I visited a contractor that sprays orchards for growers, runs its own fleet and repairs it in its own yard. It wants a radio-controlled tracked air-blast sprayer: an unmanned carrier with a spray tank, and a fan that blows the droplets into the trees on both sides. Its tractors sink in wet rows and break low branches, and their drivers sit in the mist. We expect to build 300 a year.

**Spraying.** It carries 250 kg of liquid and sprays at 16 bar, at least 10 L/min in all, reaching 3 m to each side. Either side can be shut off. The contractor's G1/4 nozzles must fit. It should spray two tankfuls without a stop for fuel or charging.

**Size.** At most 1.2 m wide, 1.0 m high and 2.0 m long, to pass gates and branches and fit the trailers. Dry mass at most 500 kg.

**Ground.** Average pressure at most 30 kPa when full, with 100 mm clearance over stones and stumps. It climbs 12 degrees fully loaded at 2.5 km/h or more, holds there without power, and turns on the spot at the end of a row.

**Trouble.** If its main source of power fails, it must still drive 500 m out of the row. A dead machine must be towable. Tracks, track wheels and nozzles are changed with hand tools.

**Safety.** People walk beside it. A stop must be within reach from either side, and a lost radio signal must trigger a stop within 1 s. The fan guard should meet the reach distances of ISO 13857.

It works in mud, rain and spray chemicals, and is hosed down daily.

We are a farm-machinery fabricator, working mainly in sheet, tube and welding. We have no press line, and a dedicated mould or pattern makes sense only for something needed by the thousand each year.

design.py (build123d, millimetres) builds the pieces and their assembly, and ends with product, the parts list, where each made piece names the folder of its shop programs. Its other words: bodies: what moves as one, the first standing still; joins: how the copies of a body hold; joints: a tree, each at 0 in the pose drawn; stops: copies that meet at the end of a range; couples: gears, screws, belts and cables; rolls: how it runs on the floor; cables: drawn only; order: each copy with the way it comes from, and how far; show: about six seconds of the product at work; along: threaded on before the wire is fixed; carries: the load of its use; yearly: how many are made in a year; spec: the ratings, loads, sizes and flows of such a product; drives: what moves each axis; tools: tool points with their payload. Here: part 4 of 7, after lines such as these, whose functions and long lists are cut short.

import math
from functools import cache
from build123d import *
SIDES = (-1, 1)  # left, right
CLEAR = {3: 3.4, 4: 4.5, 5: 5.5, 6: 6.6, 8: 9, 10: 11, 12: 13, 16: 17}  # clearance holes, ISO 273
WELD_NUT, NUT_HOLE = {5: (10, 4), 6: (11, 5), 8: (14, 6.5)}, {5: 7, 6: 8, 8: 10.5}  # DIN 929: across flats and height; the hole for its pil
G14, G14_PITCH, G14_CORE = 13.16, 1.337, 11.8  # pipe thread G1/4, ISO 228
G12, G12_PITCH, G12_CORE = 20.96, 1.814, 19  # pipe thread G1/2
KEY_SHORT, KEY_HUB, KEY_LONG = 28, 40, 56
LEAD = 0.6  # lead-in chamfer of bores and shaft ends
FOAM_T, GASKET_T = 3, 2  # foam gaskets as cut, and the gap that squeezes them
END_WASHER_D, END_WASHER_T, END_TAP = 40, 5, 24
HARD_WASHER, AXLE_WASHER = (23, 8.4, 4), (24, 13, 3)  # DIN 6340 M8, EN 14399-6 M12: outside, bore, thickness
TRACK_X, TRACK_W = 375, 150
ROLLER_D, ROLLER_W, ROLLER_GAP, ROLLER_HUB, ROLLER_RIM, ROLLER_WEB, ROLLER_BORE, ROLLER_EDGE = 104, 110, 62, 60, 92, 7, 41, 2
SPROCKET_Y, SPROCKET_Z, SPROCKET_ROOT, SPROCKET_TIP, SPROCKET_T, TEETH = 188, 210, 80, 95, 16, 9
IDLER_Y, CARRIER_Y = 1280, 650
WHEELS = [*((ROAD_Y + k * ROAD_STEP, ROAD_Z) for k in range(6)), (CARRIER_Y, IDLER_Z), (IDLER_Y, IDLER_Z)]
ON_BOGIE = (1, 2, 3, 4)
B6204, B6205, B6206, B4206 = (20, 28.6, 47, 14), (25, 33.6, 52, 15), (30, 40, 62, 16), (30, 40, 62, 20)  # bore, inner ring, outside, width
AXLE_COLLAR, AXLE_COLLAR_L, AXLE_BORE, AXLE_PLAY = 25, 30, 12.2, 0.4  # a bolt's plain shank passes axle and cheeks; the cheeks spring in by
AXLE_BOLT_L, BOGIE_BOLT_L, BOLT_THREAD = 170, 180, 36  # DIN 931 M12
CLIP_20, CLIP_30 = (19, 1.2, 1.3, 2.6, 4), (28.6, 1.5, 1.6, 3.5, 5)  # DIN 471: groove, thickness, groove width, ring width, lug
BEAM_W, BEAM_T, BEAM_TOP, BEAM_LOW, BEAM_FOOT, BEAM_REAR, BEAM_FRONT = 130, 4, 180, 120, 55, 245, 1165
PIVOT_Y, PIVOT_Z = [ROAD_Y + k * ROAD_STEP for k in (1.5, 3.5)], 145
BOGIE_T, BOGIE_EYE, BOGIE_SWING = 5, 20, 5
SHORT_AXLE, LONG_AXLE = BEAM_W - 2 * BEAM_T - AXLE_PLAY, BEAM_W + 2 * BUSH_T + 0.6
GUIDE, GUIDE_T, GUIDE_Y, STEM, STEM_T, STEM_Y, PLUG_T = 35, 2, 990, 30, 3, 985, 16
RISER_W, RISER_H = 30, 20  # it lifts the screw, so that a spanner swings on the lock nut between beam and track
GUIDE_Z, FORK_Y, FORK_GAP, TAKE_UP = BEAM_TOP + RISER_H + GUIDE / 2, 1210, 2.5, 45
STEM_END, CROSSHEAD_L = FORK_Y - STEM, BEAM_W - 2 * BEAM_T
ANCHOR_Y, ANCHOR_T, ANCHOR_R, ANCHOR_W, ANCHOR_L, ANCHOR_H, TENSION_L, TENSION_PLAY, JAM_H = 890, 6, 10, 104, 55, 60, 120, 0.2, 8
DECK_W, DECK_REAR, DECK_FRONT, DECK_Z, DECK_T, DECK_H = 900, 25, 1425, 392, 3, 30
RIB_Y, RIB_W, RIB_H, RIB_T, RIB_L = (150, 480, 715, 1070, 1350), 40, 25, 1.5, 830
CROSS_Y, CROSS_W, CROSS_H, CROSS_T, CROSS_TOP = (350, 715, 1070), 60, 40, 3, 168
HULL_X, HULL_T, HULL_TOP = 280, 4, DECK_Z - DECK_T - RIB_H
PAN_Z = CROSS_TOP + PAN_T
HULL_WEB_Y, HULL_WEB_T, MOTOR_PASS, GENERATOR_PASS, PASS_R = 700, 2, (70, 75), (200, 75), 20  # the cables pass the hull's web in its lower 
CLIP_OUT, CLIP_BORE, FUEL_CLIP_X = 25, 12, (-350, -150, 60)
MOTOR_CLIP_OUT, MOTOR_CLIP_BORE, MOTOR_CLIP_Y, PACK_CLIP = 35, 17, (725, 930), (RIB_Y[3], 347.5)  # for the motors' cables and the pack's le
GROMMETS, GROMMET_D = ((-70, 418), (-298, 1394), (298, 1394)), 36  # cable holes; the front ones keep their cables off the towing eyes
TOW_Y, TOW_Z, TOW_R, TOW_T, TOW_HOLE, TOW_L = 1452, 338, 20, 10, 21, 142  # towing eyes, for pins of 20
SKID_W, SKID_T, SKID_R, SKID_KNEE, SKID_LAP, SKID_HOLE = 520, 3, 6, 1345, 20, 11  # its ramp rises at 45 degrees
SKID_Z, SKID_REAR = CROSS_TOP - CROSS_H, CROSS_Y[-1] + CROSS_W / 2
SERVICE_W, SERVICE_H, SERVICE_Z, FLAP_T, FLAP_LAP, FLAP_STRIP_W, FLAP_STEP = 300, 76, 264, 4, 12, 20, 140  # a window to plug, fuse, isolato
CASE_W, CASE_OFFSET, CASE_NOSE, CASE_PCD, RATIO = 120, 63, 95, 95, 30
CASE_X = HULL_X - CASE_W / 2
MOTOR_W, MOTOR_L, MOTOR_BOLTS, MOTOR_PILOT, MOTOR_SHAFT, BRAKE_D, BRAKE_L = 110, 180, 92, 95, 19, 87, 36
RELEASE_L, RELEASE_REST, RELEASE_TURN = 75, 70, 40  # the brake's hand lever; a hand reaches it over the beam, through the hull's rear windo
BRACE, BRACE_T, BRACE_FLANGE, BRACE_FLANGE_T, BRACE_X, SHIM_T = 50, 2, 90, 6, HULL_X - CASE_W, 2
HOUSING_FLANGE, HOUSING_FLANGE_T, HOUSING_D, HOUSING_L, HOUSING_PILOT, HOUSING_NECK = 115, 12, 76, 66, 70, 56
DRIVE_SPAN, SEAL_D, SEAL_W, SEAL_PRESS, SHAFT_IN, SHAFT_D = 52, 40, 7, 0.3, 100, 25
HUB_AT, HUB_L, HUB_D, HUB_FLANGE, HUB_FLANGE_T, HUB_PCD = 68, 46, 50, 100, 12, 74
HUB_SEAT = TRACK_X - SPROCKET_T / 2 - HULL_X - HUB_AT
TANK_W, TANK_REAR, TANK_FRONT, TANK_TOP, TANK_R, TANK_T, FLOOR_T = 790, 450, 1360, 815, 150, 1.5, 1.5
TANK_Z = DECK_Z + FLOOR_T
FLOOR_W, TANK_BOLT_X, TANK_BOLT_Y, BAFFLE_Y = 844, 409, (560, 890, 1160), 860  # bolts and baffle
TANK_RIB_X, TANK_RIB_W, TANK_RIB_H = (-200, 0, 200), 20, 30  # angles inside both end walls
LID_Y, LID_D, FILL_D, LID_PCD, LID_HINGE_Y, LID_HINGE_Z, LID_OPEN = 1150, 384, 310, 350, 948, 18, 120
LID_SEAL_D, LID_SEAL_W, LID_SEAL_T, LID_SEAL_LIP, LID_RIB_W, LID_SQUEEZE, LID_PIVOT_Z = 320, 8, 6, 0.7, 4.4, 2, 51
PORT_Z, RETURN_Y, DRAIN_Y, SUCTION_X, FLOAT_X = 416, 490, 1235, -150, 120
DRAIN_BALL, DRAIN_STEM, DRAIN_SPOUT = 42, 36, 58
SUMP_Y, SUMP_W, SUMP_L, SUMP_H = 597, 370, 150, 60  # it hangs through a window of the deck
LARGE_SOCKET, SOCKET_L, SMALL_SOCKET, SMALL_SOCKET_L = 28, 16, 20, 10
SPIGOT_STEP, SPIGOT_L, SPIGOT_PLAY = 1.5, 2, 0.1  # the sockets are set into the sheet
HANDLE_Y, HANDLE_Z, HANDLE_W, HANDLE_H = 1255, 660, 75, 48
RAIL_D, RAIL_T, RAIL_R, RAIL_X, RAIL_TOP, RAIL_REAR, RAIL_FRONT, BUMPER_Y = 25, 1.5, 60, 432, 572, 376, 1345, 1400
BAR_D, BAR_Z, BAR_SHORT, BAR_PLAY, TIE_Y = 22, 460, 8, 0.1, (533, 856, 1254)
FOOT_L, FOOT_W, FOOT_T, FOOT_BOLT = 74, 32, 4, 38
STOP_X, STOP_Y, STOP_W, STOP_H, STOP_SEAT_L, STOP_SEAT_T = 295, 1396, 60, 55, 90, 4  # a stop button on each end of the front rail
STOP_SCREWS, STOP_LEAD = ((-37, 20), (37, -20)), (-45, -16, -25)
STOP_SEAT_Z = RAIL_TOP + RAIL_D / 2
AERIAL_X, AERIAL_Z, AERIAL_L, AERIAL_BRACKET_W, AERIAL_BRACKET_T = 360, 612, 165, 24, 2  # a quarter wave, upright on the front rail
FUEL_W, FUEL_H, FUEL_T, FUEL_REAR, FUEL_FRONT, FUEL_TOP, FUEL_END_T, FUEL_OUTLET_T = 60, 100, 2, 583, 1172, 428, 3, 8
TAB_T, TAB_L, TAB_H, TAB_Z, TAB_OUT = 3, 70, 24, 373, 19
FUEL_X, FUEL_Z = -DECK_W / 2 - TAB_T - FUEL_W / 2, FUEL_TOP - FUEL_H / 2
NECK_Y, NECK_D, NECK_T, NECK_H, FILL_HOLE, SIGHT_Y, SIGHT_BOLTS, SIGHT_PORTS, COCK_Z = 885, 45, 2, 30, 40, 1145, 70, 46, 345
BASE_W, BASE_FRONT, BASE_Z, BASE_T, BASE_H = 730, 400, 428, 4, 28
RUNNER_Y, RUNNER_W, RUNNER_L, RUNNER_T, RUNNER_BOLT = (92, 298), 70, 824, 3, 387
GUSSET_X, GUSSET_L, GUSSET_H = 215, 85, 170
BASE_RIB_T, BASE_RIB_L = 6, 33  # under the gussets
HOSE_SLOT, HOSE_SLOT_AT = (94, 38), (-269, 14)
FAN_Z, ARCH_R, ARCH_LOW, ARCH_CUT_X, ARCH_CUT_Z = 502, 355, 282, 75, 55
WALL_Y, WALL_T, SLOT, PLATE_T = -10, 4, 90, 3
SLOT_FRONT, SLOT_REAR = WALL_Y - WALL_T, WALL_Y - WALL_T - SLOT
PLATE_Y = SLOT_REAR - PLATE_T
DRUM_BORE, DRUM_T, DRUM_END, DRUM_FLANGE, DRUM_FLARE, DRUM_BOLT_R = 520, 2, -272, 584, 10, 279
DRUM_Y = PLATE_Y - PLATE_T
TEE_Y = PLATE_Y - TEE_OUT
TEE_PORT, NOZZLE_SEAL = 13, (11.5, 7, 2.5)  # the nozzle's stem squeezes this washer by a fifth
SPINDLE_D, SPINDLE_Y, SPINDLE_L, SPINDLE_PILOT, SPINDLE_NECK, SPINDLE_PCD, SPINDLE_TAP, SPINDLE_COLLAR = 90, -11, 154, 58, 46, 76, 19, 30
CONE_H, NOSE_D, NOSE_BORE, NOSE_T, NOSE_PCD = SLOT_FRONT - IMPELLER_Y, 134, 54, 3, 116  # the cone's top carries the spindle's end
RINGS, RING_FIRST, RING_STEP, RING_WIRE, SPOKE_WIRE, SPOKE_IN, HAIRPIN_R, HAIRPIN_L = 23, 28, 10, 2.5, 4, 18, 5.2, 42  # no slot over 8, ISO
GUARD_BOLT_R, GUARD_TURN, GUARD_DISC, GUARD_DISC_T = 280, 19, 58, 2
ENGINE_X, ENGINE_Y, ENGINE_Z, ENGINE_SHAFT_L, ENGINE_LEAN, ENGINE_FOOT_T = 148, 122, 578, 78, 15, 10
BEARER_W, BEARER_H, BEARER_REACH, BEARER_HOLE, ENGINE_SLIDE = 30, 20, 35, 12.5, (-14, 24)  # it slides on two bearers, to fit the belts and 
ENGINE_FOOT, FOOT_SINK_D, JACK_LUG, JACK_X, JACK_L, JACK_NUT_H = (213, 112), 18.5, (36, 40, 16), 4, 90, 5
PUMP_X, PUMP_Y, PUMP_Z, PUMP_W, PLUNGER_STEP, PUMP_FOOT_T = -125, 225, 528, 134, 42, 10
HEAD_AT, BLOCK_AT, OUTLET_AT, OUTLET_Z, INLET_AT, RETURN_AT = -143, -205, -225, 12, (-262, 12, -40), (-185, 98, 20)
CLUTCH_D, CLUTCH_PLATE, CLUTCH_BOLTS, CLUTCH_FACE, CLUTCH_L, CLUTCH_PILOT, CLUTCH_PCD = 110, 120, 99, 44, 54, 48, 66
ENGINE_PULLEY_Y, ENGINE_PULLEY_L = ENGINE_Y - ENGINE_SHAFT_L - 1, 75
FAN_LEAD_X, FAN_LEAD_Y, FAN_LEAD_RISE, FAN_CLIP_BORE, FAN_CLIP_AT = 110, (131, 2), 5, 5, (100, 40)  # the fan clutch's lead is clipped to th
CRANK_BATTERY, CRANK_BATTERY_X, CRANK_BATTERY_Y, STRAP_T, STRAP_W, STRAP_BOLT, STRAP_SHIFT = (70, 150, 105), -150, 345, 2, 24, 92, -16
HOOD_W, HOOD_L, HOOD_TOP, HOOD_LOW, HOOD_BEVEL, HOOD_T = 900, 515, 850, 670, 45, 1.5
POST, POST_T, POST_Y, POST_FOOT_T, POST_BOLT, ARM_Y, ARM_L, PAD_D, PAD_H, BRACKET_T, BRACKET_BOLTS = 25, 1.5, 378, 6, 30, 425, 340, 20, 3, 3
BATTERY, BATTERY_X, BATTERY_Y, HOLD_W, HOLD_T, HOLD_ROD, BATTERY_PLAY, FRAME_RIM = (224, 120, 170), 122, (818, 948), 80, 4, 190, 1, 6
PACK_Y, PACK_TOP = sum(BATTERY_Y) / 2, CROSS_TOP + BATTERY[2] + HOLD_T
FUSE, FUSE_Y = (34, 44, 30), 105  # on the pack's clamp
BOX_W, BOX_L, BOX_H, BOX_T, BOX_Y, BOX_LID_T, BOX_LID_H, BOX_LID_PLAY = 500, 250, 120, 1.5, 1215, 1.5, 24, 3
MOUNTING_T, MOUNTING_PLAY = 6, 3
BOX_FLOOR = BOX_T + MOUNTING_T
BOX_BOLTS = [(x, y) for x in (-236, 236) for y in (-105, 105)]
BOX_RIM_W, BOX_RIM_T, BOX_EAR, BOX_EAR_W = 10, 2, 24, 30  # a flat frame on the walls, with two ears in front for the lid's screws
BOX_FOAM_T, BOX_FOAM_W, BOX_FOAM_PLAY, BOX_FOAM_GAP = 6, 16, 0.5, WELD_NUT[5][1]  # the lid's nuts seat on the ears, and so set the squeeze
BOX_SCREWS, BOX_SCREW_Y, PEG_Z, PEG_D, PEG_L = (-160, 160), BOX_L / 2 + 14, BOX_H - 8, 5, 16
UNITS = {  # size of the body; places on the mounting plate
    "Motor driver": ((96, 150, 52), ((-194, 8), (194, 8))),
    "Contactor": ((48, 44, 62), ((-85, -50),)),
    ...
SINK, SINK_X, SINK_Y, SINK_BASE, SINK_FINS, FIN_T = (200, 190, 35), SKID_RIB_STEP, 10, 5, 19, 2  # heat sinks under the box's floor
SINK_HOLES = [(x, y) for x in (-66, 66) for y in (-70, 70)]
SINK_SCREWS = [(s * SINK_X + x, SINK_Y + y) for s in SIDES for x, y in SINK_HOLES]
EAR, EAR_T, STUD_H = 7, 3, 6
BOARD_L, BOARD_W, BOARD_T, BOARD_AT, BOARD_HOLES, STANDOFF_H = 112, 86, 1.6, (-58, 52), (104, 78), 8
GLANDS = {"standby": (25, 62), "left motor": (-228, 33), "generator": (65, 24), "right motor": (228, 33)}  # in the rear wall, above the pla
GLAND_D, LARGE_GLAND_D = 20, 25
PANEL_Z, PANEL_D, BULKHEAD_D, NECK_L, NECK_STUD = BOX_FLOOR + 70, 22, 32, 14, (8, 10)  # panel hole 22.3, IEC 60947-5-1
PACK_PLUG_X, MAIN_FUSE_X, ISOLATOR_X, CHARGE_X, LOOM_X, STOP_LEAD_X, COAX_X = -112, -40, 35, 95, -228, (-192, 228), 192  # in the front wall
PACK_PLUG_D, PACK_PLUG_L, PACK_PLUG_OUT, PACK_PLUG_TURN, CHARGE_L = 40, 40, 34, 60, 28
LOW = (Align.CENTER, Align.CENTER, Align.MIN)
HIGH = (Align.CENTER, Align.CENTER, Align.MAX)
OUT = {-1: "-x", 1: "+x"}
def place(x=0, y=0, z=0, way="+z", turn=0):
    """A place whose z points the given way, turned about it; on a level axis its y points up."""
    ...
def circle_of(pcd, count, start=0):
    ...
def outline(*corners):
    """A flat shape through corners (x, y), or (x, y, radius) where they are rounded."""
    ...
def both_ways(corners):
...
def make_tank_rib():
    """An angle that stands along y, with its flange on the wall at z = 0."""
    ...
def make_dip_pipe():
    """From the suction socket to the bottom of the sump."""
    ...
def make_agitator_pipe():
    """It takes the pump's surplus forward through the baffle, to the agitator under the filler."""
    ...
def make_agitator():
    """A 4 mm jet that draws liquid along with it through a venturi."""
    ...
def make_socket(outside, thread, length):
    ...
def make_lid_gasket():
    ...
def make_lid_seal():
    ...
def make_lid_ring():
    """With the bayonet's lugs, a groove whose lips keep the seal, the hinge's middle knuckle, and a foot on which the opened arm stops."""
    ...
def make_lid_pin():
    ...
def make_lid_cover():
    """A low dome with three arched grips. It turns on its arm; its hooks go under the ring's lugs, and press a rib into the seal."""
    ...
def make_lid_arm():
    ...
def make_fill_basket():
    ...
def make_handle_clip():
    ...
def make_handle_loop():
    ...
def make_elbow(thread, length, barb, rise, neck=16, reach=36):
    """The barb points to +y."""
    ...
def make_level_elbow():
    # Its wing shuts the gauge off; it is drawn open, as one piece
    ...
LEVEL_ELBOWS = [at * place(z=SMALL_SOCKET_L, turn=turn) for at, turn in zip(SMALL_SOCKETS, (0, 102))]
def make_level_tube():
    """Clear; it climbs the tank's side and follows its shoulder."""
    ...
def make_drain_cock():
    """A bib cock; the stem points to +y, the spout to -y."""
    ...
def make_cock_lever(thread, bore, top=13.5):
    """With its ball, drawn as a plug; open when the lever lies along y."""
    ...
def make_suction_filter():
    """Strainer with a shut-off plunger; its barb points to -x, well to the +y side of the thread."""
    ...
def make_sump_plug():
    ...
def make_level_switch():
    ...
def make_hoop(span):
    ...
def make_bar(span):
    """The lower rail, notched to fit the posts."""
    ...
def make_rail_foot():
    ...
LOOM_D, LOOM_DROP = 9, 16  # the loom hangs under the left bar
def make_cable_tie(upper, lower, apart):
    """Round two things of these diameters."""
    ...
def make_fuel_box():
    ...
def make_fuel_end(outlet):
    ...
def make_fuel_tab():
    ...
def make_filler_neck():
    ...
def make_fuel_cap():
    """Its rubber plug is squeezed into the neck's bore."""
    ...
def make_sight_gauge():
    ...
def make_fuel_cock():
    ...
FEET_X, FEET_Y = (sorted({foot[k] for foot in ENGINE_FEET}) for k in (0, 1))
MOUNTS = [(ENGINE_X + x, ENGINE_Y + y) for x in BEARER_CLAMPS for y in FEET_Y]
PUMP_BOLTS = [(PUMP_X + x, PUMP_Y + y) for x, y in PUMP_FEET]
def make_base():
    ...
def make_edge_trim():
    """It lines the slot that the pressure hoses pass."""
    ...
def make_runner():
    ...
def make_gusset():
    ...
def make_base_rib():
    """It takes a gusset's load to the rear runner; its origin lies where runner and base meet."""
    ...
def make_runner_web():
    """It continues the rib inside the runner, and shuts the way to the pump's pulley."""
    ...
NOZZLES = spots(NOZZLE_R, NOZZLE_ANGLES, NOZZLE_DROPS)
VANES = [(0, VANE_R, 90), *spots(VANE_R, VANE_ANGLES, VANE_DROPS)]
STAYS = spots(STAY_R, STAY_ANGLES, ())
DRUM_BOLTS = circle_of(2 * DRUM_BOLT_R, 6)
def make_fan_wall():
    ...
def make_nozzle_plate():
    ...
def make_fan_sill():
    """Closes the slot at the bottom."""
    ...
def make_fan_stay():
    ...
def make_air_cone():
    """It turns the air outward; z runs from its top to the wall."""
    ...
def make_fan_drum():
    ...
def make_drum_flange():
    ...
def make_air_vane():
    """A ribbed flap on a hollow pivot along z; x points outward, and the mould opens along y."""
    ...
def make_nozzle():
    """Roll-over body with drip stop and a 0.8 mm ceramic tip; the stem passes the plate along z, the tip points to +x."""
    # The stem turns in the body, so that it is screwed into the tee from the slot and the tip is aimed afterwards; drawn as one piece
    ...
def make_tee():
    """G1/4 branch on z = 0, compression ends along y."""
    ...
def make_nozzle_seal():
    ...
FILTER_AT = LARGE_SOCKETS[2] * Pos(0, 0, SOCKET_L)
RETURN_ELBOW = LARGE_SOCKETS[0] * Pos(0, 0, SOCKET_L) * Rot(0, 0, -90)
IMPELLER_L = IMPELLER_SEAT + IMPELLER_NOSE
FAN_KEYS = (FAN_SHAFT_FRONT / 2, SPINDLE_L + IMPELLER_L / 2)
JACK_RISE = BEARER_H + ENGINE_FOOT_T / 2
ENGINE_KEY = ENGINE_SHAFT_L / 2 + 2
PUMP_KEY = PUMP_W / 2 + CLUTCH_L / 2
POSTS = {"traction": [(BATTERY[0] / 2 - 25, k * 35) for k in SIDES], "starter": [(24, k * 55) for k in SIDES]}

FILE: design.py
FUSE_SCREWS = [(0, FUSE_Y + k * (FUSE[1] / 2 + EAR)) for k in SIDES]


def make_battery_clamp():
    """It also carries the fuse that guards the pack's own leads."""
    rear, front = BATTERY_Y[0] - PACK_Y - 20, FUSE_SCREWS[1][1] + 10
    with BuildPart() as clamp:
        with BuildSketch():
            add(outline(*both_ways([(HOLD_W / 2, rear, 8), (HOLD_W / 2, front, 8)])))
            with GridLocations(0, BATTERY_Y[1] - BATTERY_Y[0], 1, 2):
                Circle(4.15, mode=Mode.SUBTRACT)  # its rods are welded in
            with Locations(*FUSE_SCREWS):
                Circle(2, mode=Mode.SUBTRACT)
        extrude(amount=HOLD_T)
    return clamp.part


def bulkhead_neck():
    """It goes through the box's wall, under z = 0, and ends in two studs."""
    with BuildPart() as neck:
        Cylinder(BULKHEAD_D / 2, NECK_L, align=HIGH)
        with Locations(*[(s * NECK_STUD[0], 0, -NECK_L) for s in SIDES]):
            Cylinder(3, NECK_STUD[1], align=HIGH)
    return neck.part


def make_lead_plug():
    """The half in the box's wall; a rib keys it."""
    with BuildPart() as half:
        add(bulkhead_neck())
        revolve(section([(0, 0), (22, 0), (22, 4), (15, 4), (15, 23), (14, 24), (0, 24)]), Axis.Z)
        Box(4, 17, 22, align=(Align.CENTER, Align.MIN, Align.MIN))
    return half.part


def make_pack_plug():
    """The angled half on the pack's leads, which leave along -y."""
    with BuildPart() as half:
        revolve(section([(0, 4), (PACK_PLUG_D / 2, 4), (PACK_PLUG_D / 2, PACK_PLUG_L, 4), (0, PACK_PLUG_L)]), Axis.Z)
        with Locations((0, 0, PACK_PLUG_L - 4)):
            Box(16, PACK_PLUG_OUT, 22, align=(Align.CENTER, Align.MAX, Align.MAX))
        add(make_lead_plug(), mode=Mode.SUBTRACT)
    return half.part


def make_fuse_holder():
    """The main fuse lies outside the box, under a sealed cover that snaps on."""
    with BuildPart() as holder:
        add(bulkhead_neck())
        for size, height in (((68, 40), 10), ((64, 34), 28)):
            with BuildSketch():
                RectangleRounded(*size, 6)
            extrude(amount=height)
    return holder.part


def make_charging_socket():
    # Its cap is drawn shut, as one piece with it
    with BuildPart() as socket:
        revolve(section([(0, -CHARGE_L), (9, -CHARGE_L), (9, -NECK_L), (PANEL_D / 2, -NECK_L), (PANEL_D / 2, 0), (17, 0), (17, 4), (13, 4), (13, 7), (15, 7), (15, 20, 3), (0, 20)]), Axis.Z)
    return socket.part


def make_heat_sink():
    """z runs from its base down the fins, which lie along the direction of travel; the middle one is left out for a rib of the skid plate."""
    width, length, height = SINK
    with BuildPart() as sink:
        Box(width, length, SINK_BASE, align=LOW)
        with GridLocations((width - FIN_T) / (SINK_FINS - 1), 0, SINK_FINS, 1):
            Box(FIN_T, length, height, align=LOW)
        with Locations((0, 0, SINK_BASE)):
            Box(2 * FIN_T, length, height, align=LOW, mode=Mode.SUBTRACT)
        with Locations(*[(x, y, height) for x, y in SINK_HOLES]):
            CounterBoreHole(CLEAR[5] / 2, 7, height - SINK_BASE)
    return sink.part


def make_battery_frame():
    """It lies on the tray and locates the four batteries."""
    steps = 2 * BATTERY_X, BATTERY_Y[1] - BATTERY_Y[0]
    with BuildPart() as frame:
        with BuildSketch():
            RectangleRounded(*(step + size + 2 * FRAME_RIM for step, size in zip(steps, BATTERY)), FRAME_RIM)
            with GridLocations(*steps, 2, 2):
                RectangleRounded(BATTERY[0] + BATTERY_PLAY, BATTERY[1] + BATTERY_PLAY, 5, mode=Mode.SUBTRACT)
            with GridLocations(*steps, 1, 2):
                Circle(CLEAR[8] / 2, mode=Mode.SUBTRACT)
        extrude(amount=HOLD_T)
    return frame.part


def make_starter_frame():
    """It locates the starter battery, and is clamped under the strap's feet."""
    with BuildPart() as frame:
        with BuildSketch():
            RectangleRounded(CRANK_BATTERY[0] + 2 * FRAME_RIM, 2 * (STRAP_BOLT + 12), FRAME_RIM)
            RectangleRounded(CRANK_BATTERY[0] + BATTERY_PLAY, CRANK_BATTERY[1] + BATTERY_PLAY, 5, mode=Mode.SUBTRACT)
            with Locations(*[(STRAP_SHIFT, s * STRAP_BOLT) for s in SIDES]):
                Circle(CLEAR[6] / 2, mode=Mode.SUBTRACT)
        extrude(amount=HOLD_T)
    return frame.part


def make_battery_strap():
    t, half, high = STRAP_T, CRANK_BATTERY[1] / 2 + 2.5, CRANK_BATTERY[2] - HOLD_T
    with BuildPart() as strap:
        extrude(Plane.YZ * outline(*both_ways([(half, high, t), (half, 0, 2 * t), (STRAP_BOLT + 12, 0), (STRAP_BOLT + 12, t), (half + t, t, t), (half + t, high + t, 2 * t)])), STRAP_W / 2, both=True)
        with GridLocations(0, 2 * STRAP_BOLT, 1, 2):
            Hole(CLEAR[6] / 2)
    return strap.part


UNIT_SCREWS = [(x, y + k * (size[1] / 2 + EAR)) for size, places in UNITS.values() for x, y in places for k in SIDES]
REAR_GLANDS = [place(x, -BOX_L / 2, BOX_FLOOR + z, "-y") for x, z in GLANDS.values()]
GLAND_AT, LARGE_GLAND_AT = [REAR_GLANDS[0], *(place(x, BOX_L / 2, PANEL_Z, "+y") for x in (LOOM_X, *STOP_LEAD_X, COAX_X))], REAR_GLANDS[1:]
PANEL_NECKS = {PACK_PLUG_X: BULKHEAD_D, MAIN_FUSE_X: BULKHEAD_D, ISOLATOR_X: PANEL_D, CHARGE_X: PANEL_D}
BOARD_SCREWS = [(BOARD_AT[0] + s * BOARD_HOLES[0] / 2, BOARD_AT[1] + k * BOARD_HOLES[1] / 2) for s in SIDES for k in SIDES]


def make_control_box():
    # Its corners and those of the lid are welded shut before coating; they are drawn open, as folded
    with BuildPart() as box:
        add(tray(BOX_W, BOX_L, BOX_H, BOX_T))
        with Locations(*BOX_BOLTS, *SINK_SCREWS):
            Cylinder(CLEAR[5] / 2, BOX_T, align=LOW, mode=Mode.SUBTRACT)
        walls = [*((at, GLAND_D + 0.4) for at in GLAND_AT), *((at, LARGE_GLAND_D + 0.4) for at in LARGE_GLAND_AT), *((place(x, BOX_L / 2, PANEL_Z, "+y"), d + 0.3) for x, d in PANEL_NECKS.items())]
        for at, d in walls:
            with Locations(at):
                Cylinder(d / 2, BOX_T, align=HIGH, mode=Mode.SUBTRACT)
    return box.part


def make_mounting_plate():
    """It has the threads of all units, and leads their heat through the box's floor to the heat sinks."""
    with BuildPart() as plate:
        with BuildSketch():
            RectangleRounded(BOX_W - 2 * (BOX_T + MOUNTING_PLAY), BOX_L - 2 * (BOX_T + MOUNTING_PLAY), 6)
            for holes, d in ((BOX_BOLTS + SINK_SCREWS, 5), (UNIT_SCREWS, 4), (BOARD_SCREWS, 3)):
                with Locations(*holes):
                    Circle(d / 2, mode=Mode.SUBTRACT)
        extrude(amount=MOUNTING_T)
    return plate.part


BOX_LID_W, BOX_LID_L = (size + 2 * BOX_LID_T + BOX_LID_PLAY for size in (BOX_W + 2 * BOX_RIM_W, BOX_L + BOX_RIM_W + BOX_EAR))
BOX_LID_Y, BOX_LID_TOP = (BOX_EAR - BOX_RIM_W) / 2, BOX_H + BOX_RIM_T + BOX_FOAM_GAP + BOX_LID_T
BOX_EARS = [(x, BOX_SCREW_Y) for x in BOX_SCREWS]


def make_box_rim():
    """It is welded all round onto the walls, and gives the gasket a flat seat without a joint."""
    with BuildPart() as rim:
        with BuildSketch():
            RectangleRounded(BOX_W + 2 * BOX_RIM_W, BOX_L + 2 * BOX_RIM_W, 4)
            with Locations(*[(x, BOX_L / 2 + BOX_EAR / 2) for x in BOX_SCREWS]):
                RectangleRounded(BOX_EAR_W, BOX_EAR, 5)
            RectangleRounded(BOX_W - 2 * BOX_T, BOX_L - 2 * BOX_T, 2, mode=Mode.SUBTRACT)
            with Locations(*BOX_EARS):
                Circle(CLEAR[5] / 2, mode=Mode.SUBTRACT)
        extrude(amount=BOX_RIM_T)
    return rim.part


def make_box_lid():
    """It hooks over two pegs at the rear and is drawn down by two screws at the front, so it comes off with the box in place; its own y points to the rear."""
    with BuildPart() as lid:
        add(tray(BOX_LID_W, BOX_LID_L, BOX_LID_H, BOX_LID_T))
        with Locations(*[place(x, BOX_LID_L / 2, BOX_LID_TOP - PEG_Z, "+y") for x in BOX_SCREWS]):
            Cylinder(CLEAR[5] / 2, BOX_LID_T, align=HIGH, mode=Mode.SUBTRACT)
        with Locations(*[(x, BOX_LID_Y - y) for x, y in BOX_EARS]):
            Cylinder(NUT_HOLE[5] / 2, BOX_LID_T, align=LOW, mode=Mode.SUBTRACT)
    return lid.part


def make_box_gasket():
    """It fills the lid, whose walls locate it, and covers the rim's whole width."""
    width, length = (size - 2 * (BOX_LID_T + BOX_FOAM_PLAY) for size in (BOX_LID_W, BOX_LID_L))
    with BuildPart() as gasket:
        with BuildSketch():
            with Locations((0, BOX_LID_Y)):
                RectangleRounded(width, length, 2)
            RectangleRounded(width - 2 * BOX_FOAM_W, length - 2 * (BOX_LID_Y + BOX_FOAM_W), 3, mode=Mode.SUBTRACT)
            with Locations(*BOX_EARS):
                Circle(6.5, mode=Mode.SUBTRACT)  # round the lid's nuts
        extrude(amount=BOX_FOAM_T)
    return gasket.part


def make_lid_peg():
    with BuildPart() as peg:
        revolve(section([(0, 0), (3.25, 0), (3.25, 0.8), (PEG_D / 2, 0.8), (PEG_D / 2, PEG_L - LEAD), (PEG_D / 2 - LEAD, PEG_L), (0, PEG_L)]), Axis.Z)
    return peg.part


def make_unit(size, studs=True):
    """A bought unit on two ears, with its supply's studs on top; the large ones have fins."""
    w, l, h = size
    with BuildPart() as unit:
        with BuildSketch():
            RectangleRounded(w, l + 4 * EAR, 4)
            with GridLocations(0, l + 2 * EAR, 1, 2):
                Circle(CLEAR[4] / 2, mode=Mode.SUBTRACT)
        extrude(amount=EAR_T)
        Box(w, l, h, align=LOW)
        if w > 60:
            with Locations((0, l / 4, h)):
                with GridLocations(8, 0, int(w / 8) - 1, 1):
                    Box(4, l / 2, 16, mode=Mode.SUBTRACT)
        if studs:
            with Locations(*[(s * w / 4, -l / 4, h) for s in SIDES]):
                Cylinder(4, STUD_H, align=LOW)
    return unit.part


def make_control_board():
    with BuildPart() as board:
        with BuildSketch():
            Rectangle(BOARD_L, BOARD_W)
            with GridLocations(*BOARD_HOLES, 2, 2):
                Circle(1.6, mode=Mode.SUBTRACT)
        extrude(amount=BOARD_T)
    return board.part


def make_standoff():
    with BuildPart() as standoff:
        add(hexagon(5.5, STANDOFF_H))
        Cylinder(1.5, 5, align=HIGH)
        with Locations((0, 0, STANDOFF_H)):
            Cylinder(1.5, 6, align=HIGH, mode=Mode.SUBTRACT)
    return standoff.part


def make_gland(thread):
    with BuildPart() as gland:
        Cylinder(thread / 2, 10, align=HIGH)
        add(hexagon(thread + 4, 5))
        Cylinder(thread / 2, 12, align=LOW)
        with Locations((0, 0, 10)):
            add(hexagon(thread + 4, 14))
        Hole(thread / 2 - 3.5)
    return gland.part


def make_panel_nut(thread):
    with BuildPart() as nut:
        add(hexagon(thread + 6, 5))
        Hole(thread / 2)
    return nut.part


def make_stop_body():
    """A sealed box on a flange, with the button's collar on top and a gland at -x."""
    with BuildPart() as body:
        with BuildSketch(Plane.XY.offset(-STOP_H)):
            RectangleRounded(STOP_SEAT_L - 2, STOP_W, 5)
            with Locations(*STOP_SCREWS):
                Circle(CLEAR[4] / 2, mode=Mode.SUBTRACT)
        extrude(amount=EAR_T)
        with BuildSketch():
            RectangleRounded(STOP_W, STOP_W, 6)
        extrude(amount=-STOP_H)
        with Locations(place(*STOP_LEAD, "+x")):
            add(hexagon(17, 18))
        Cylinder(14.75, 11, align=LOW)
        with Locations((0, 0, 11)):
            Cylinder(9.1, 12, mode=Mode.SUBTRACT)
        with Locations((0, 0, 9.5)):
            Cylinder(10.6, 6.5, align=HIGH, mode=Mode.SUBTRACT)
    return body.part


def make_stop_head():
    with BuildPart() as head:
        revolve(section([(0, 8), (10.5, 8), (10.5, 9.5), (9, 9.5), (9, 20), (20, 20, 1.5), (20, 39, 9), (0, 39)]), Axis.Z)
    return head.part


def make_isolator():
    """It stands behind the panel, and its neck comes through; the small studs are its 12 V pole."""
    with BuildPart() as body:
        Cylinder(23, 34, align=HIGH)
        Cylinder(PANEL_D / 2, 16, align=LOW)
        with Locations((-12, 0, -34), (12, 0, -34)):
            Cylinder(4, 10, align=HIGH)
        with Locations((0, -14, -34), (0, 14, -34)):
            Cylinder(2, 10, align=HIGH)
        with Locations((0, 0, 16)):
            Cylinder(6.05, 14, align=HIGH, mode=Mode.SUBTRACT)
        with Locations((0, 0, 4)):
            Cylinder(7.55, 4.1, mode=Mode.SUBTRACT)
    return body.part


def make_isolator_key():
    with BuildPart() as key:
        with Locations((0, 0, 2)):
            Cylinder(6, 20, align=LOW)
            Cylinder(7.5, 4, align=LOW)  # keeps it captive
        with Locations((0, 0, 20)):
            Box(6, 18, 22, align=LOW)
    return key.part


def make_aerial():
    with BuildPart() as aerial:
        Cylinder(4, 10, align=HIGH)
        Cylinder(7, 12, align=LOW)
        Cone(4, 2, AERIAL_L, align=LOW)
    return aerial.part


def make_grommet():
    r = GROMMET_D / 2
    with BuildPart() as grommet:
        revolve(section([(r - 2, 2), (r + 3, 2), (r + 3, 0), (r, 0), (r, -DECK_T), (r + 3, -DECK_T), (r + 3, -DECK_T - 2), (r - 2, -DECK_T - 2)]), Axis.Z)
    return grommet.part


# Where the copies stand; the left side comes first

FAN = place(0, 0, FAN_Z, "-y")
WHEEL_AT = [place(s * TRACK_X, y, z, "+x") for s in SIDES for y, z in WHEELS]
LONG = [k % len(WHEELS) in ON_BOGIE for k in range(len(WHEEL_AT))]
PIVOT_AT = [place(s * TRACK_X, y, PIVOT_Z, "+x") for s in SIDES for y in PIVOT_Y]
DRIVE_AT = [place(s * HULL_X, SPROCKET_Y, SPROCKET_Z, OUT[s]) for s in SIDES]
CASE_AT = [Pos(s * CASE_X, SPROCKET_Y, SPROCKET_Z) for s in SIDES]
MOTOR_AT = [at * place(0, CASE_NOSE, CASE_OFFSET, "+y") for at in CASE_AT]
GUIDE_AT = [place(s * TRACK_X, 0, GUIDE_Z, "+y") for s in SIDES]
SPINDLE_AT = place(0, SPINDLE_Y, FAN_Z, "-y")
ENGINE_AT, PUMP_AT = Pos(ENGINE_X, ENGINE_Y, ENGINE_Z), Pos(PUMP_X, PUMP_Y, PUMP_Z)
CLUTCH_AT = [place(0, WALL_Y, FAN_Z, "+y"), place(PUMP_X, PUMP_Y - PUMP_W / 2, PUMP_Z, "-y")]
COCK_AT = [PUMP_AT * place(OUTLET_AT, s * PLUNGER_STEP, OUTLET_Z, "-x") for s in SIDES]
DRAIN_AT = LARGE_SOCKETS[1] * Pos(0, 0, SOCKET_L)
HANDLE_AT = [place(s * TANK_W / 2, HANDLE_Y, HANDLE_Z, OUT[s]) for s in SIDES]
LID_AT = Pos(0, LID_Y, TANK_TOP + GASKET_T)
LID_HINGE = LID_AT * place(0, LID_HINGE_Y - LID_Y, LID_HINGE_Z, "+x")
GUARD_AT = FAN * Pos(0, 0, SPOKE_WIRE + RING_WIRE / 2 - DRUM_END) * Rot(0, 0, GUARD_TURN + 90)
FUEL_AT = place(FUEL_X, FUEL_REAR, FUEL_Z, "+y")
SIGHT_AT = place(FUEL_X - FUEL_W / 2, SIGHT_Y, FUEL_Z, "-x")
BOX_AT = Pos(0, BOX_Y, PAN_Z)
PANEL_AT = {x: BOX_AT * place(x, BOX_L / 2, PANEL_Z, "+y") for x in PANEL_NECKS}
PACK_PLUG_AT = PANEL_AT[PACK_PLUG_X] * Rot(0, 0, PACK_PLUG_TURN)
FLAP_AT = place(0, DECK_FRONT + SKID_T, FLAP_Z, "+y")
ARM_Z = HOOD_TOP - HOOD_T - PAD_H - POST / 2
BATTERY_AT = [place(s * BATTERY_X, y, CROSS_TOP, turn=90 - 90 * s) for y in BATTERY_Y for s in SIDES]
PACK_AT = Pos(0, PACK_Y, PACK_TOP)
POST_X, POST_YS = BATTERY_X + POSTS["traction"][0][0], [y + k[1] for y in BATTERY_Y for k in POSTS["traction"]]
PACK_POSTS = [place(s * POST_X, y, PACK_TOP - HOLD_T, turn=turn) for s in SIDES for y, turn in zip(POST_YS, (90 * s, 0, 180, 90 * (s > 0)))]  # y points along the lead
STARTER_AT = place(CRANK_BATTERY_X, CRANK_BATTERY_Y, BASE_Z, turn=-90)
STARTER_POSTS = [STARTER_AT * Pos(x, y, CRANK_BATTERY[2]) for x, y in POSTS["starter"]]
JACK_AT = place(JACK_X, ENGINE_Y + sum(FEET_Y) / 2, BASE_Z + JACK_RISE, "+x")
JACK_REACH = ENGINE_X + (sum(FEET_X) - ENGINE_FOOT[0]) / 2 - JACK_X
STOP_AT = [Pos(s * STOP_X, STOP_Y, STOP_SEAT_Z + STOP_SEAT_T + STOP_H) for s in SIDES]
ON_PLATES = LONG + [True] * len(PIVOT_AT)  # of all through bolts: the rollers', then the pivot pins'
CAPPED = [k for k, at in enumerate(WHEEL_AT) if at.position.Z < BEAM_LOW]  # the road rollers, counted from 0
UNDER_DECK, UNDER_BASE = DECK_Z - DECK_T, BASE_Z - BASE_T
BRACE_AT = [place(s * BRACE_X - SHIM_T * (s > 0), SPROCKET_Y, SPROCKET_Z, OUT[-s]) for s in SIDES]
FUEL_LANE = Vector(0, RIB_Y[1] - RIB_W / 2 - CLIP_OUT, UNDER_DECK - RIB_H / 2)
HULL_CLIPS = [*((s, y, PAN_Z + BOX_FLOOR + GLANDS["left motor"][1]) for s in SIDES for y in MOTOR_CLIP_Y), (-1, *PACK_CLIP)]
FAN_CLIPS = [place(FAN_LEAD_X, FAN_CLIP_AT[0], BASE_Z + FAN_LEAD_RISE, "-y", -90), place(FAN_CLIP_AT[1], FAN_LEAD_Y[1], BASE_Z + FAN_LEAD_RISE, "+x", -90)]


def ends(at, distance):
    """Both ends of an axis, each pointing outward."""
    return [at * Pos(0, 0, -distance) * Rot(0, 180, 0), at * Pos(0, 0, distance)]


def on_fan(y, points, flip=False):
    """Places in the fan's plane at y that point to the rear, or forward."""
    return [FAN * Pos(p[0], p[1], -y) * Rot(0, 0, p[2] if len(p) > 2 else 0) * Rot(180 * flip, 0, 0) for p in points]


def tube_at(s, turn=0):
    return FAN * Pos(0, 0, -TEE_Y) * Rot(0, 90 - 90 * s, 0) * Rot(0, 0, -turn)


def in_box(name):
    return [BOX_AT * Pos(x, y, BOX_FLOOR) for x, y in UNITS[name][1]]


def many(part, places):
    return [at * part for at in places]


if __name__ == "__main__":
    ROLLER_BEARINGS = [end for at in WHEEL_AT for end in ends(at, AXLE_COLLAR_L / 2)]
    DRIVE_BEARINGS, SPROCKET_BEARINGS = ([at * Pos(0, 0, HULL_T + z) for at in DRIVE_AT] for z in (0, DRIVE_SPAN - B4206[3]))
    CHEEKS = [end for at, long in zip(WHEEL_AT + PIVOT_AT, ON_PLATES) for end in ends(place(*at.position, "+x" if at.position.X > 0 else "-x"), LONG_AXLE / 2 + BOGIE_T if long else BEAM_W / 2)]
    AXLE_NUTS, AXLE_HEADS = ([at * Pos(0, 0, AXLE_WASHER[2]) for at in CHEEKS[k::2]] for k in (0, 1))
    FAN_BEARINGS = [SPINDLE_AT * Pos(0, 0, z) for z in (0, SPINDLE_L - B6205[3])]
    SHAFT_ENDS = [*(at * Pos(0, 0, HUB_AT + HUB_L) for at in DRIVE_AT), SPINDLE_AT * Pos(0, 0, SPINDLE_L + IMPELLER_L), *(at * Pos(0, 0, CLUTCH_L) for at in CLUTCH_AT), place(ENGINE_X, ENGINE_PULLEY_Y, ENGINE_Z, "-y")]
    DECK_BOLTS = [*((x, y, FLOOR_T) for x, y in TANK_BOLTS), *((x, y, FOOT_T) for x, y in RAIL_BOLTS), *((x, y, RUNNER_T) for x, y in BASE_BOLTS)]
    DECK_HEADS, DECK_NUTS = [Pos(x, y, DECK_Z + t) for x, y, t in DECK_BOLTS], [place(x, y, UNDER_DECK, "-z") for x, y, _ in DECK_BOLTS]
    CLAMP_NUTS, ON_WASHER = [Pos(x, y, BASE_Z + BEARER_H + ENGINE_FOOT_T * (x > ENGINE_X)) for x, y in MOUNTS], Pos(0, 0, HARD_WASHER[2])
    PUMP_HEADS = [Pos(x, y, BASE_Z + PUMP_FOOT_T) for x, y in PUMP_BOLTS]
    TEES = on_fan(PLATE_Y, NOZZLES)
    assembly = Compound(children=[
        Pos(0, 0, DECK_Z) * make_deck(),  # Deck-1
        *many(make_deck_rib(), [place(-RIB_L / 2, y, UNDER_DECK - RIB_H / 2, "+x") for y in RIB_Y]),  # Deck rib
        *many(make_cross_tube(), [place(BEAM_W / 2 - TRACK_X, y, CROSS_TOP - CROSS_H / 2, "+x") for y in CROSS_Y]),  # Cross tube
        *many(make_hull_plate(), [place(x, way="+x") for x in (-HULL_X - HULL_T, HULL_X)]),  # Hull plate
        Pos(0, 0, CROSS_TOP) * make_belly_pan(),  # Belly pan-1
        place(0, HULL_WEB_Y, 0, "+y") * make_hull_web(),  # Hull web-1
        *many(make_towing_eye(), [place(x, TOW_Y, TOW_Z, "+x") for x in (-HULL_X, HULL_X - TOW_T)]),  # Towing eye
        make_skid_plate(),  # Skid plate-1

        *many(make_skid_rib(), [place(x - SKID_T / 2, way="+x") for x in SKID_RIB_X]),  # Skid rib
        *many(make_skid_tab(), [Pos(at.position.X, at.position.Y, SKID_Z) for at in SKID_BOLTS[3:]]),  # Skid tab
        *many(make_bolt(8, 20), [at * ON_WASHER for at in SKID_BOLTS]),  # Skid bolt
        FLAP_AT * make_service_flap(),  # Service flap-1
        FLAP_AT * Pos(0, 0, FLAP_T) * make_flap_strip(),  # Flap strip-1
        *many(make_bolt(6, 20), [FLAP_AT * Pos(x, y, FLAP_T + SKID_T) for x, y in FLAP_BOLTS]),  # Flap bolt
        *many(make_lock_nut(6), [FLAP_AT * place(x, y, -SKID_T, "-z") for x, y in FLAP_BOLTS]),  # Flap nut
        *many(make_track_beam(), [Pos(s * TRACK_X, 0, 0) for s in SIDES]),  # Track beam
        *many(make_beam_web(), [place(s * TRACK_X, y - BEAM_T / 2, 0, "+y") for s in SIDES for y in CROSS_Y]),  # Beam web
        *many(make_cable_clip(CLIP_BORE, CLIP_OUT), [place(x, FUEL_LANE.Y, FUEL_LANE.Z, "+x") for x in FUEL_CLIP_X]),  # Cable clip
        *many(make_cable_clip(MOTOR_CLIP_BORE, MOTOR_CLIP_OUT), [place(s * (HULL_X - MOTOR_CLIP_OUT), y, z, "-y", 90 - 90 * s) for s, y, z in HULL_CLIPS]),  # Large cable clip
        *many(make_cable_clip(FAN_CLIP_BORE, FAN_LEAD_RISE), FAN_CLIPS),  # Small cable clip
        *many(make_carrier_bracket(), [Pos(s * TRACK_X, CARRIER_Y, BEAM_TOP) for s in SIDES]),  # Carrier bracket
        *many(make_idler_guide(), [at * Pos(0, 0, GUIDE_Y) for at in GUIDE_AT]),  # Idler guide
        *many(make_guide_riser(), [at * Pos(0, -(GUIDE + RISER_H) / 2, GUIDE_Y) for at in GUIDE_AT]),  # Guide riser
        *many(make_screw_anchor(), [at * Pos(0, 0, ANCHOR_Y) for at in GUIDE_AT]),  # Screw anchor
        *many(make_idler_fork(), [Pos(s * TRACK_X, FORK_Y, GUIDE_Z) for s in SIDES]),  # Idler fork
        *many(make_idler_stem(), [at * Pos(0, 0, STEM_Y) for at in GUIDE_AT]),  # Idler stem
        *many(make_idler_crosshead(), [place(s * TRACK_X - CROSSHEAD_L / 2, FORK_Y - STEM / 2, GUIDE_Z, "+x") for s in SIDES]),  # Idler crosshead
        *many(make_stem_nut(), [at * Pos(0, 0, STEM_Y - PLUG_T) for at in GUIDE_AT]),  # Stem nut
        *many(make_bolt(16, TENSION_L), [at * place(z=ANCHOR_Y - TENSION_PLAY, way="-z") for at in GUIDE_AT]),  # Tension screw
        *many(make_nut(16, JAM_H), [at * Pos(0, 0, ANCHOR_Y + ANCHOR_T + z) for at in GUIDE_AT for z in (0, JAM_H)]),  # Jam nut
        *many(make_nut(16, JAM_H), [at * place(z=STEM_Y - PLUG_T, way="-z") for at in GUIDE_AT]),  # Take-up lock nut
        *many(make_track(), [place(s * TRACK_X, way="+x") for s in SIDES]),  # Track
        *many(make_roller(), WHEEL_AT),  # Roller
        *many(make_axle(SHORT_AXLE), [at for at, long in zip(WHEEL_AT, LONG) if not long]),  # Short axle
        *many(make_axle(LONG_AXLE), [at for at, long in zip(WHEEL_AT, LONG) if long]),  # Long axle
        *many(make_inner_ring(B6204), ROLLER_BEARINGS),  # Roller bearing inner ring
        *many(make_outer_ring(B6204), ROLLER_BEARINGS),  # Roller bearing outer ring
        *many(make_circlip(CLIP_20), [at * Pos(0, 0, B6204[3] + 0.05) for at in ROLLER_BEARINGS]),  # Axle circlip
        *many(make_shaft_seal(B6204[0], B6204[2]), [end for at in WHEEL_AT for end in ends(at, ROLLER_GAP / 2 + ROLLER_WEB - SEAL_W)]),  # Roller seal
        *many(make_shank_bolt(AXLE_BOLT_L), [at for at, long in zip(AXLE_HEADS, ON_PLATES) if not long]),  # Axle bolt
        *many(make_shank_bolt(BOGIE_BOLT_L), [at for at, long in zip(AXLE_HEADS, ON_PLATES) if long]),  # Bogie bolt
        *many(ring(*AXLE_WASHER), CHEEKS),  # Axle washer
        *many(make_lock_nut(12), AXLE_NUTS),  # Axle nut
        *many(make_axle_cap(), [AXLE_HEADS[n] for n in CAPPED]),  # Axle cap
        *many(make_bogie_plate(), [end for at in PIVOT_AT for end in ends(at, LONG_AXLE / 2)]),  # Bogie plate
        *many(make_pivot_pin(), PIVOT_AT),  # Pivot pin
        *many(make_pivot_bush(), [end for at in PIVOT_AT for end in ends(at, BEAM_W / 2)]),  # Pivot bush
        *many(make_drive_housing(), DRIVE_AT),  # Drive housing
        *many(make_inner_ring(B6206), DRIVE_BEARINGS),  # Drive bearing inner ring
        *many(make_outer_ring(B6206), DRIVE_BEARINGS),  # Drive bearing outer ring
        *many(make_inner_ring(B4206), SPROCKET_BEARINGS),  # Sprocket bearing inner ring
        *many(make_outer_ring(B4206), SPROCKET_BEARINGS),  # Sprocket bearing outer ring
        *many(make_shaft_seal(SEAL_D, B4206[2]), [at * Pos(0, 0, HOUSING_L - 1 - SEAL_W) for at in DRIVE_AT]),  # Shaft seal
        *many(make_half_shaft(), DRIVE_AT),  # Half shaft
        *many(make_circlip(CLIP_30), [at * Pos(0, 0, HULL_T - CLIP_30[1] - 0.05) for at in DRIVE_AT]),  # Shaft circlip
        *many(make_bolt(8, 30), [at * Pos(x, y, HULL_T + HOUSING_FLANGE_T) for at in DRIVE_AT for x, y in circle_of(CASE_PCD, 4, 45)]),  # Housing bolt
        *many(make_sprocket_hub(), [at * Pos(0, 0, HUB_AT) for at in DRIVE_AT]),  # Sprocket hub
        *many(make_sprocket(), [at * Pos(0, 0, HUB_AT + HUB_SEAT) for at in DRIVE_AT]),  # Sprocket
        *many(make_bolt(10, 30), [at * Pos(x, y, HUB_AT + HUB_SEAT + SPROCKET_T) for at in DRIVE_AT for x, y in circle_of(HUB_PCD, 4, 45)]),  # Sprocket bolt
        *many(make_gearbox_case(), CASE_AT),  # Gearbox case
        *many(make_gearbox_wheel(), [at * Pos(0, 0, CASE_KEY) for at in DRIVE_AT]),  # Gearbox wheel
        *many(make_gearbox_pinion(), MOTOR_AT),  # Gearbox pinion
        *many(make_motor_stator(), MOTOR_AT),  # Motor stator
        *many(make_motor_rotor(), MOTOR_AT),  # Motor rotor
        *many(make_motor_brake(), [at * Pos(0, 0, MOTOR_L) for at in MOTOR_AT]),  # Motor brake
        *many(make_brake_lever(), [at * place(z=MOTOR_L + BRAKE_L, turn=-s * RELEASE_REST) for at, s in zip(MOTOR_AT, SIDES)]),  # Brake lever
        *many(make_cap_screw(8, 20), [at * Pos(x, y, 12) for at in MOTOR_AT for x, y in MOTOR_CORNERS]),  # Motor screw
        BRACE_AT[0] * Pos(0, 0, BRACE_FLANGE_T) * make_brace_tube(),  # Brace tube-1
        *many(make_brace_flange(), BRACE_AT),  # Brace flange
        BRACE_AT[1] * Pos(0, 0, -SHIM_T) * make_brace_shim(),  # Brace shim-1
        *many(make_bolt(8, 20), [at * Pos(x, y, BRACE_FLANGE_T) for at in BRACE_AT for x, y in circle_of(CASE_PCD, 4, 45)]),  # Brace bolt
        *many(make_key(KEY_HUB), [at * key_at(HUB_KEY, B6206[0]) for at in DRIVE_AT]),  # Hub key
        *many(make_key(KEY_SHORT), [*(SPINDLE_AT * key_at(z) for z in FAN_KEYS[::-1]), PUMP_AT * place(way="-y") * key_at(PUMP_KEY)]),  # Short key
        *many(make_key(KEY_LONG), [*(at * key_at(CASE_KEY) for at in DRIVE_AT), ENGINE_AT * place(way="-y") * key_at(ENGINE_KEY)]),  # Long key
        *many(make_end_washer(), SHAFT_ENDS),  # End washer
        *many(make_bolt(10, 25), [at * Pos(0, 0, END_WASHER_T) for at in SHAFT_ENDS]),  # End bolt
        *many(ring(*HARD_WASHER), DECK_HEADS + DECK_NUTS + CLAMP_NUTS + SKID_BOLTS + PUMP_HEADS),  # Hard washer
        *many(make_bolt(8, 30), [at * ON_WASHER for at in DECK_HEADS]),  # Deck bolt
        *many(make_lock_nut(8), [at * ON_WASHER for at in DECK_NUTS]),  # Deck nut
        Pos(0, 0, DECK_Z) * make_tank_floor(),  # Tank floor-1
        Pos(0, 0, TANK_Z) * make_tank_shell(),  # Tank shell-1
        place(0, TANK_FRONT - 2 * TANK_T, TANK_Z, "+y") * make_tank_front(),  # Tank front-1
        place(0, TANK_REAR + 2 * TANK_T, TANK_Z, "-y") * make_tank_back(),  # Tank back-1
        place(0, BAFFLE_Y, TANK_Z, "+y") * make_tank_baffle(),  # Tank baffle-1
        *many(make_tank_rib(), [place(x, y, TANK_Z, way) for y, way in ((TANK_REAR + 2 * TANK_T, "+y"), (TANK_FRONT - 2 * TANK_T, "-y")) for x in TANK_RIB_X]),  # Tank rib
        Pos(0, SUMP_Y, DECK_Z - SUMP_H) * make_tank_sump(),  # Tank sump-1
        *many(make_sump_end(), [place(s * (SUMP_W / 2 - TANK_T), SUMP_Y, DECK_Z - SUMP_H, OUT[s]) for s in SIDES]),  # Sump end
        place(SUCTION_X, TANK_REAR + TANK_T + SPIGOT_L, PORT_Z, "-x", 180) * make_dip_pipe(),  # Dip pipe-1
        Pos(SPIGOT_L - TANK_W / 2, RETURN_Y, PORT_Z) * make_agitator_pipe(),  # Agitator pipe-1
        LARGE_SOCKETS[5] * Pos(0, 0, SOCKET_L) * make_agitator(),  # Agitator-1
        *many(make_socket(LARGE_SOCKET, G12, SOCKET_L), LARGE_SOCKETS),  # Large socket
        *many(make_socket(SMALL_SOCKET, G14, SMALL_SOCKET_L), SMALL_SOCKETS),  # Small socket
        LARGE_SOCKETS[4] * Pos(0, 0, SOCKET_L) * make_sump_plug(),  # Sump plug-1
        Pos(0, LID_Y, TANK_TOP) * make_lid_gasket(),  # Lid gasket-1
        LID_AT * make_lid_ring(),  # Lid ring-1
        LID_AT * Pos(0, 0, 4) * make_lid_seal(),  # Lid seal-1
        LID_HINGE * make_lid_pin(),  # Lid pin-1
        LID_AT * make_lid_cover(),  # Lid cover-1
        LID_AT * make_lid_arm(),  # Lid arm-1
        LID_AT * Pos(0, 0, LID_PIVOT_Z) * make_pan_screw(6, 16),  # Lid pivot screw-1
        *many(make_pan_screw(5, 16), [LID_AT * Pos(x, y, 4) for x, y in LID_SCREWS]),  # Lid screw
        *many(make_lock_nut(5), [place(x, LID_Y + y, TANK_TOP - TANK_T, "-z") for x, y in LID_SCREWS]),  # Lid nut
        LID_AT * Pos(0, 0, -8) * make_fill_basket(),  # Fill basket-1
        *many(make_handle_clip(), HANDLE_AT),  # Handle clip
        *many(make_handle_loop(), HANDLE_AT),  # Handle loop
        RETURN_ELBOW * make_elbow(G12, 11, 16, G12),  # Return elbow-1
        *many(make_level_elbow(), LEVEL_ELBOWS),  # Level elbow
        make_level_tube(),  # Level tube-1
        DRAIN_AT * make_drain_cock(),  # Drain cock-1
        DRAIN_AT * place(z=DRAIN_BALL, way="+y", turn=90) * make_cock_lever(G12, 9, DRAIN_STEM),  # Drain lever-1
        FILTER_AT * make_suction_filter(),  # Suction filter-1
        LARGE_SOCKETS[3] * Pos(0, 0, SOCKET_L) * make_level_switch(),  # Level switch-1
        *many(make_hoop(RAIL_FRONT - RAIL_REAR), [place(s * RAIL_X, RAIL_REAR, DECK_Z + FOOT_T, turn=90) for s in SIDES]),  # Side rail
        *many(make_bar(RAIL_FRONT - RAIL_REAR), [place(s * RAIL_X, RAIL_REAR, BAR_Z, turn=90) for s in SIDES]),  # Side bar
        Pos(-RAIL_X, BUMPER_Y, DECK_Z + FOOT_T) * make_hoop(2 * RAIL_X),  # Front rail-1
        Pos(-RAIL_X, BUMPER_Y, BAR_Z) * make_bar(2 * RAIL_X),  # Front bar-1
        *many(make_rail_foot(), RAIL_FEET),  # Rail foot
        *many(make_bolt(8, 16), [place(x, y, UNDER_DECK, "-z") for x, y in RAIL_POSTS]),  # Rail bolt
        *many(make_cable_tie(BAR_D, LOOM_D + 0.4, LOOM_DROP), [place(-RAIL_X, y, BAR_Z, "-y") for y in TIE_Y]),  # Cable tie
        FUEL_AT * make_fuel_box(),  # Fuel box-1
        FUEL_AT * Pos(0, 0, -FUEL_OUTLET_T) * make_fuel_end(True),  # Fuel box rear-1
        FUEL_AT * Pos(0, 0, FUEL_FRONT - FUEL_REAR) * make_fuel_end(False),  # Fuel box front-1
        *many(make_fuel_tab(), [place(-DECK_W / 2, y, TAB_Z, "-x", turn) for y, turn in zip(FUEL_BOLTS, (180, 0))]),  # Fuel box tab
        Pos(FUEL_X, NECK_Y, FUEL_TOP) * make_filler_neck(),  # Filler neck-1
        Pos(FUEL_X, NECK_Y, FUEL_TOP + NECK_H) * make_fuel_cap(),  # Fuel cap-1
        SIGHT_AT * make_sight_gauge(),  # Sight gauge-1
        *many(make_bolt(5, 25), [SIGHT_AT * Pos(0, s * SIGHT_BOLTS / 2, 14) for s in SIDES]),  # Gauge bolt
        place(FUEL_X, FUEL_REAR - FUEL_OUTLET_T, COCK_Z, "-y") * make_fuel_cock(),  # Fuel cock-1
        *many(make_bolt(6, 16), [place(-DECK_W / 2 - TAB_T, y, TAB_Z, "-x") for y in FUEL_BOLTS]),  # Fuel box bolt
        *many(make_lock_nut(6), [place(DECK_T - DECK_W / 2, y, TAB_Z, "+x") for y in FUEL_BOLTS]),  # Fuel box nut
        Pos(0, 0, BASE_Z) * make_base(),  # Base-1
        Pos(*HOSE_SLOT_AT, BASE_Z) * make_edge_trim(),  # Edge trim-1
        *many(make_runner(), [Pos(0, y, DECK_Z) for y in RUNNER_Y]),  # Runner
        *many(make_gusset(), [place(s * GUSSET_X - BASE_T / 2, WALL_Y, BASE_Z, "+x") for s in SIDES]),  # Gusset
        *many(make_base_rib(), [place(s * GUSSET_X - BASE_RIB_T / 2, RUNNER_Y[0] - RUNNER_W / 2, UNDER_BASE, "+x") for s in SIDES]),  # Base rib
        *many(make_runner_web(), [place(s * GUSSET_X - BASE_RIB_T / 2, RUNNER_Y[0], UNDER_BASE, "+x") for s in SIDES]),  # Runner web
        FAN * Pos(0, 0, -WALL_Y) * make_fan_wall(),  # Fan wall-1
        FAN * Pos(0, 0, -SLOT_REAR) * make_nozzle_plate(),  # Nozzle plate-1
        FAN * Pos(0, 0, -SLOT_FRONT) * make_fan_sill(),  # Fan sill-1
        *many(make_fan_stay(), on_fan(SLOT_FRONT, STAYS)),  # Fan stay
        place(0, SLOT_FRONT - CONE_H, FAN_Z, "+y") * make_air_cone(),  # Air cone-1
        FAN * Pos(0, 0, -DRUM_Y) * make_fan_drum(),  # Fan drum-1
        FAN * Pos(0, 0, -PLATE_Y) * make_drum_flange(),  # Drum flange-1
        *many(make_bolt(6, 12), on_fan(PLATE_Y - PLATE_T, DRUM_BOLTS)),  # Drum bolt
        *many(make_air_vane(), on_fan(SLOT_FRONT - SLOT / 2, VANES)),  # Air vane
        *many(make_bolt(6, 110), on_fan(WALL_Y, VANES, True)),  # Vane bolt
        *many(make_lock_nut(6), on_fan(PLATE_Y, VANES)),  # Vane nut
        *many(make_nozzle(), on_fan(SLOT_REAR, NOZZLES)),  # Nozzle
        *many(make_tee(), TEES),  # Tee
        *many(make_nozzle_seal(), [at * Pos(0, 0, TEE_PORT - NOZZLE_SEAL[2]) for at in TEES]),  # Nozzle seal
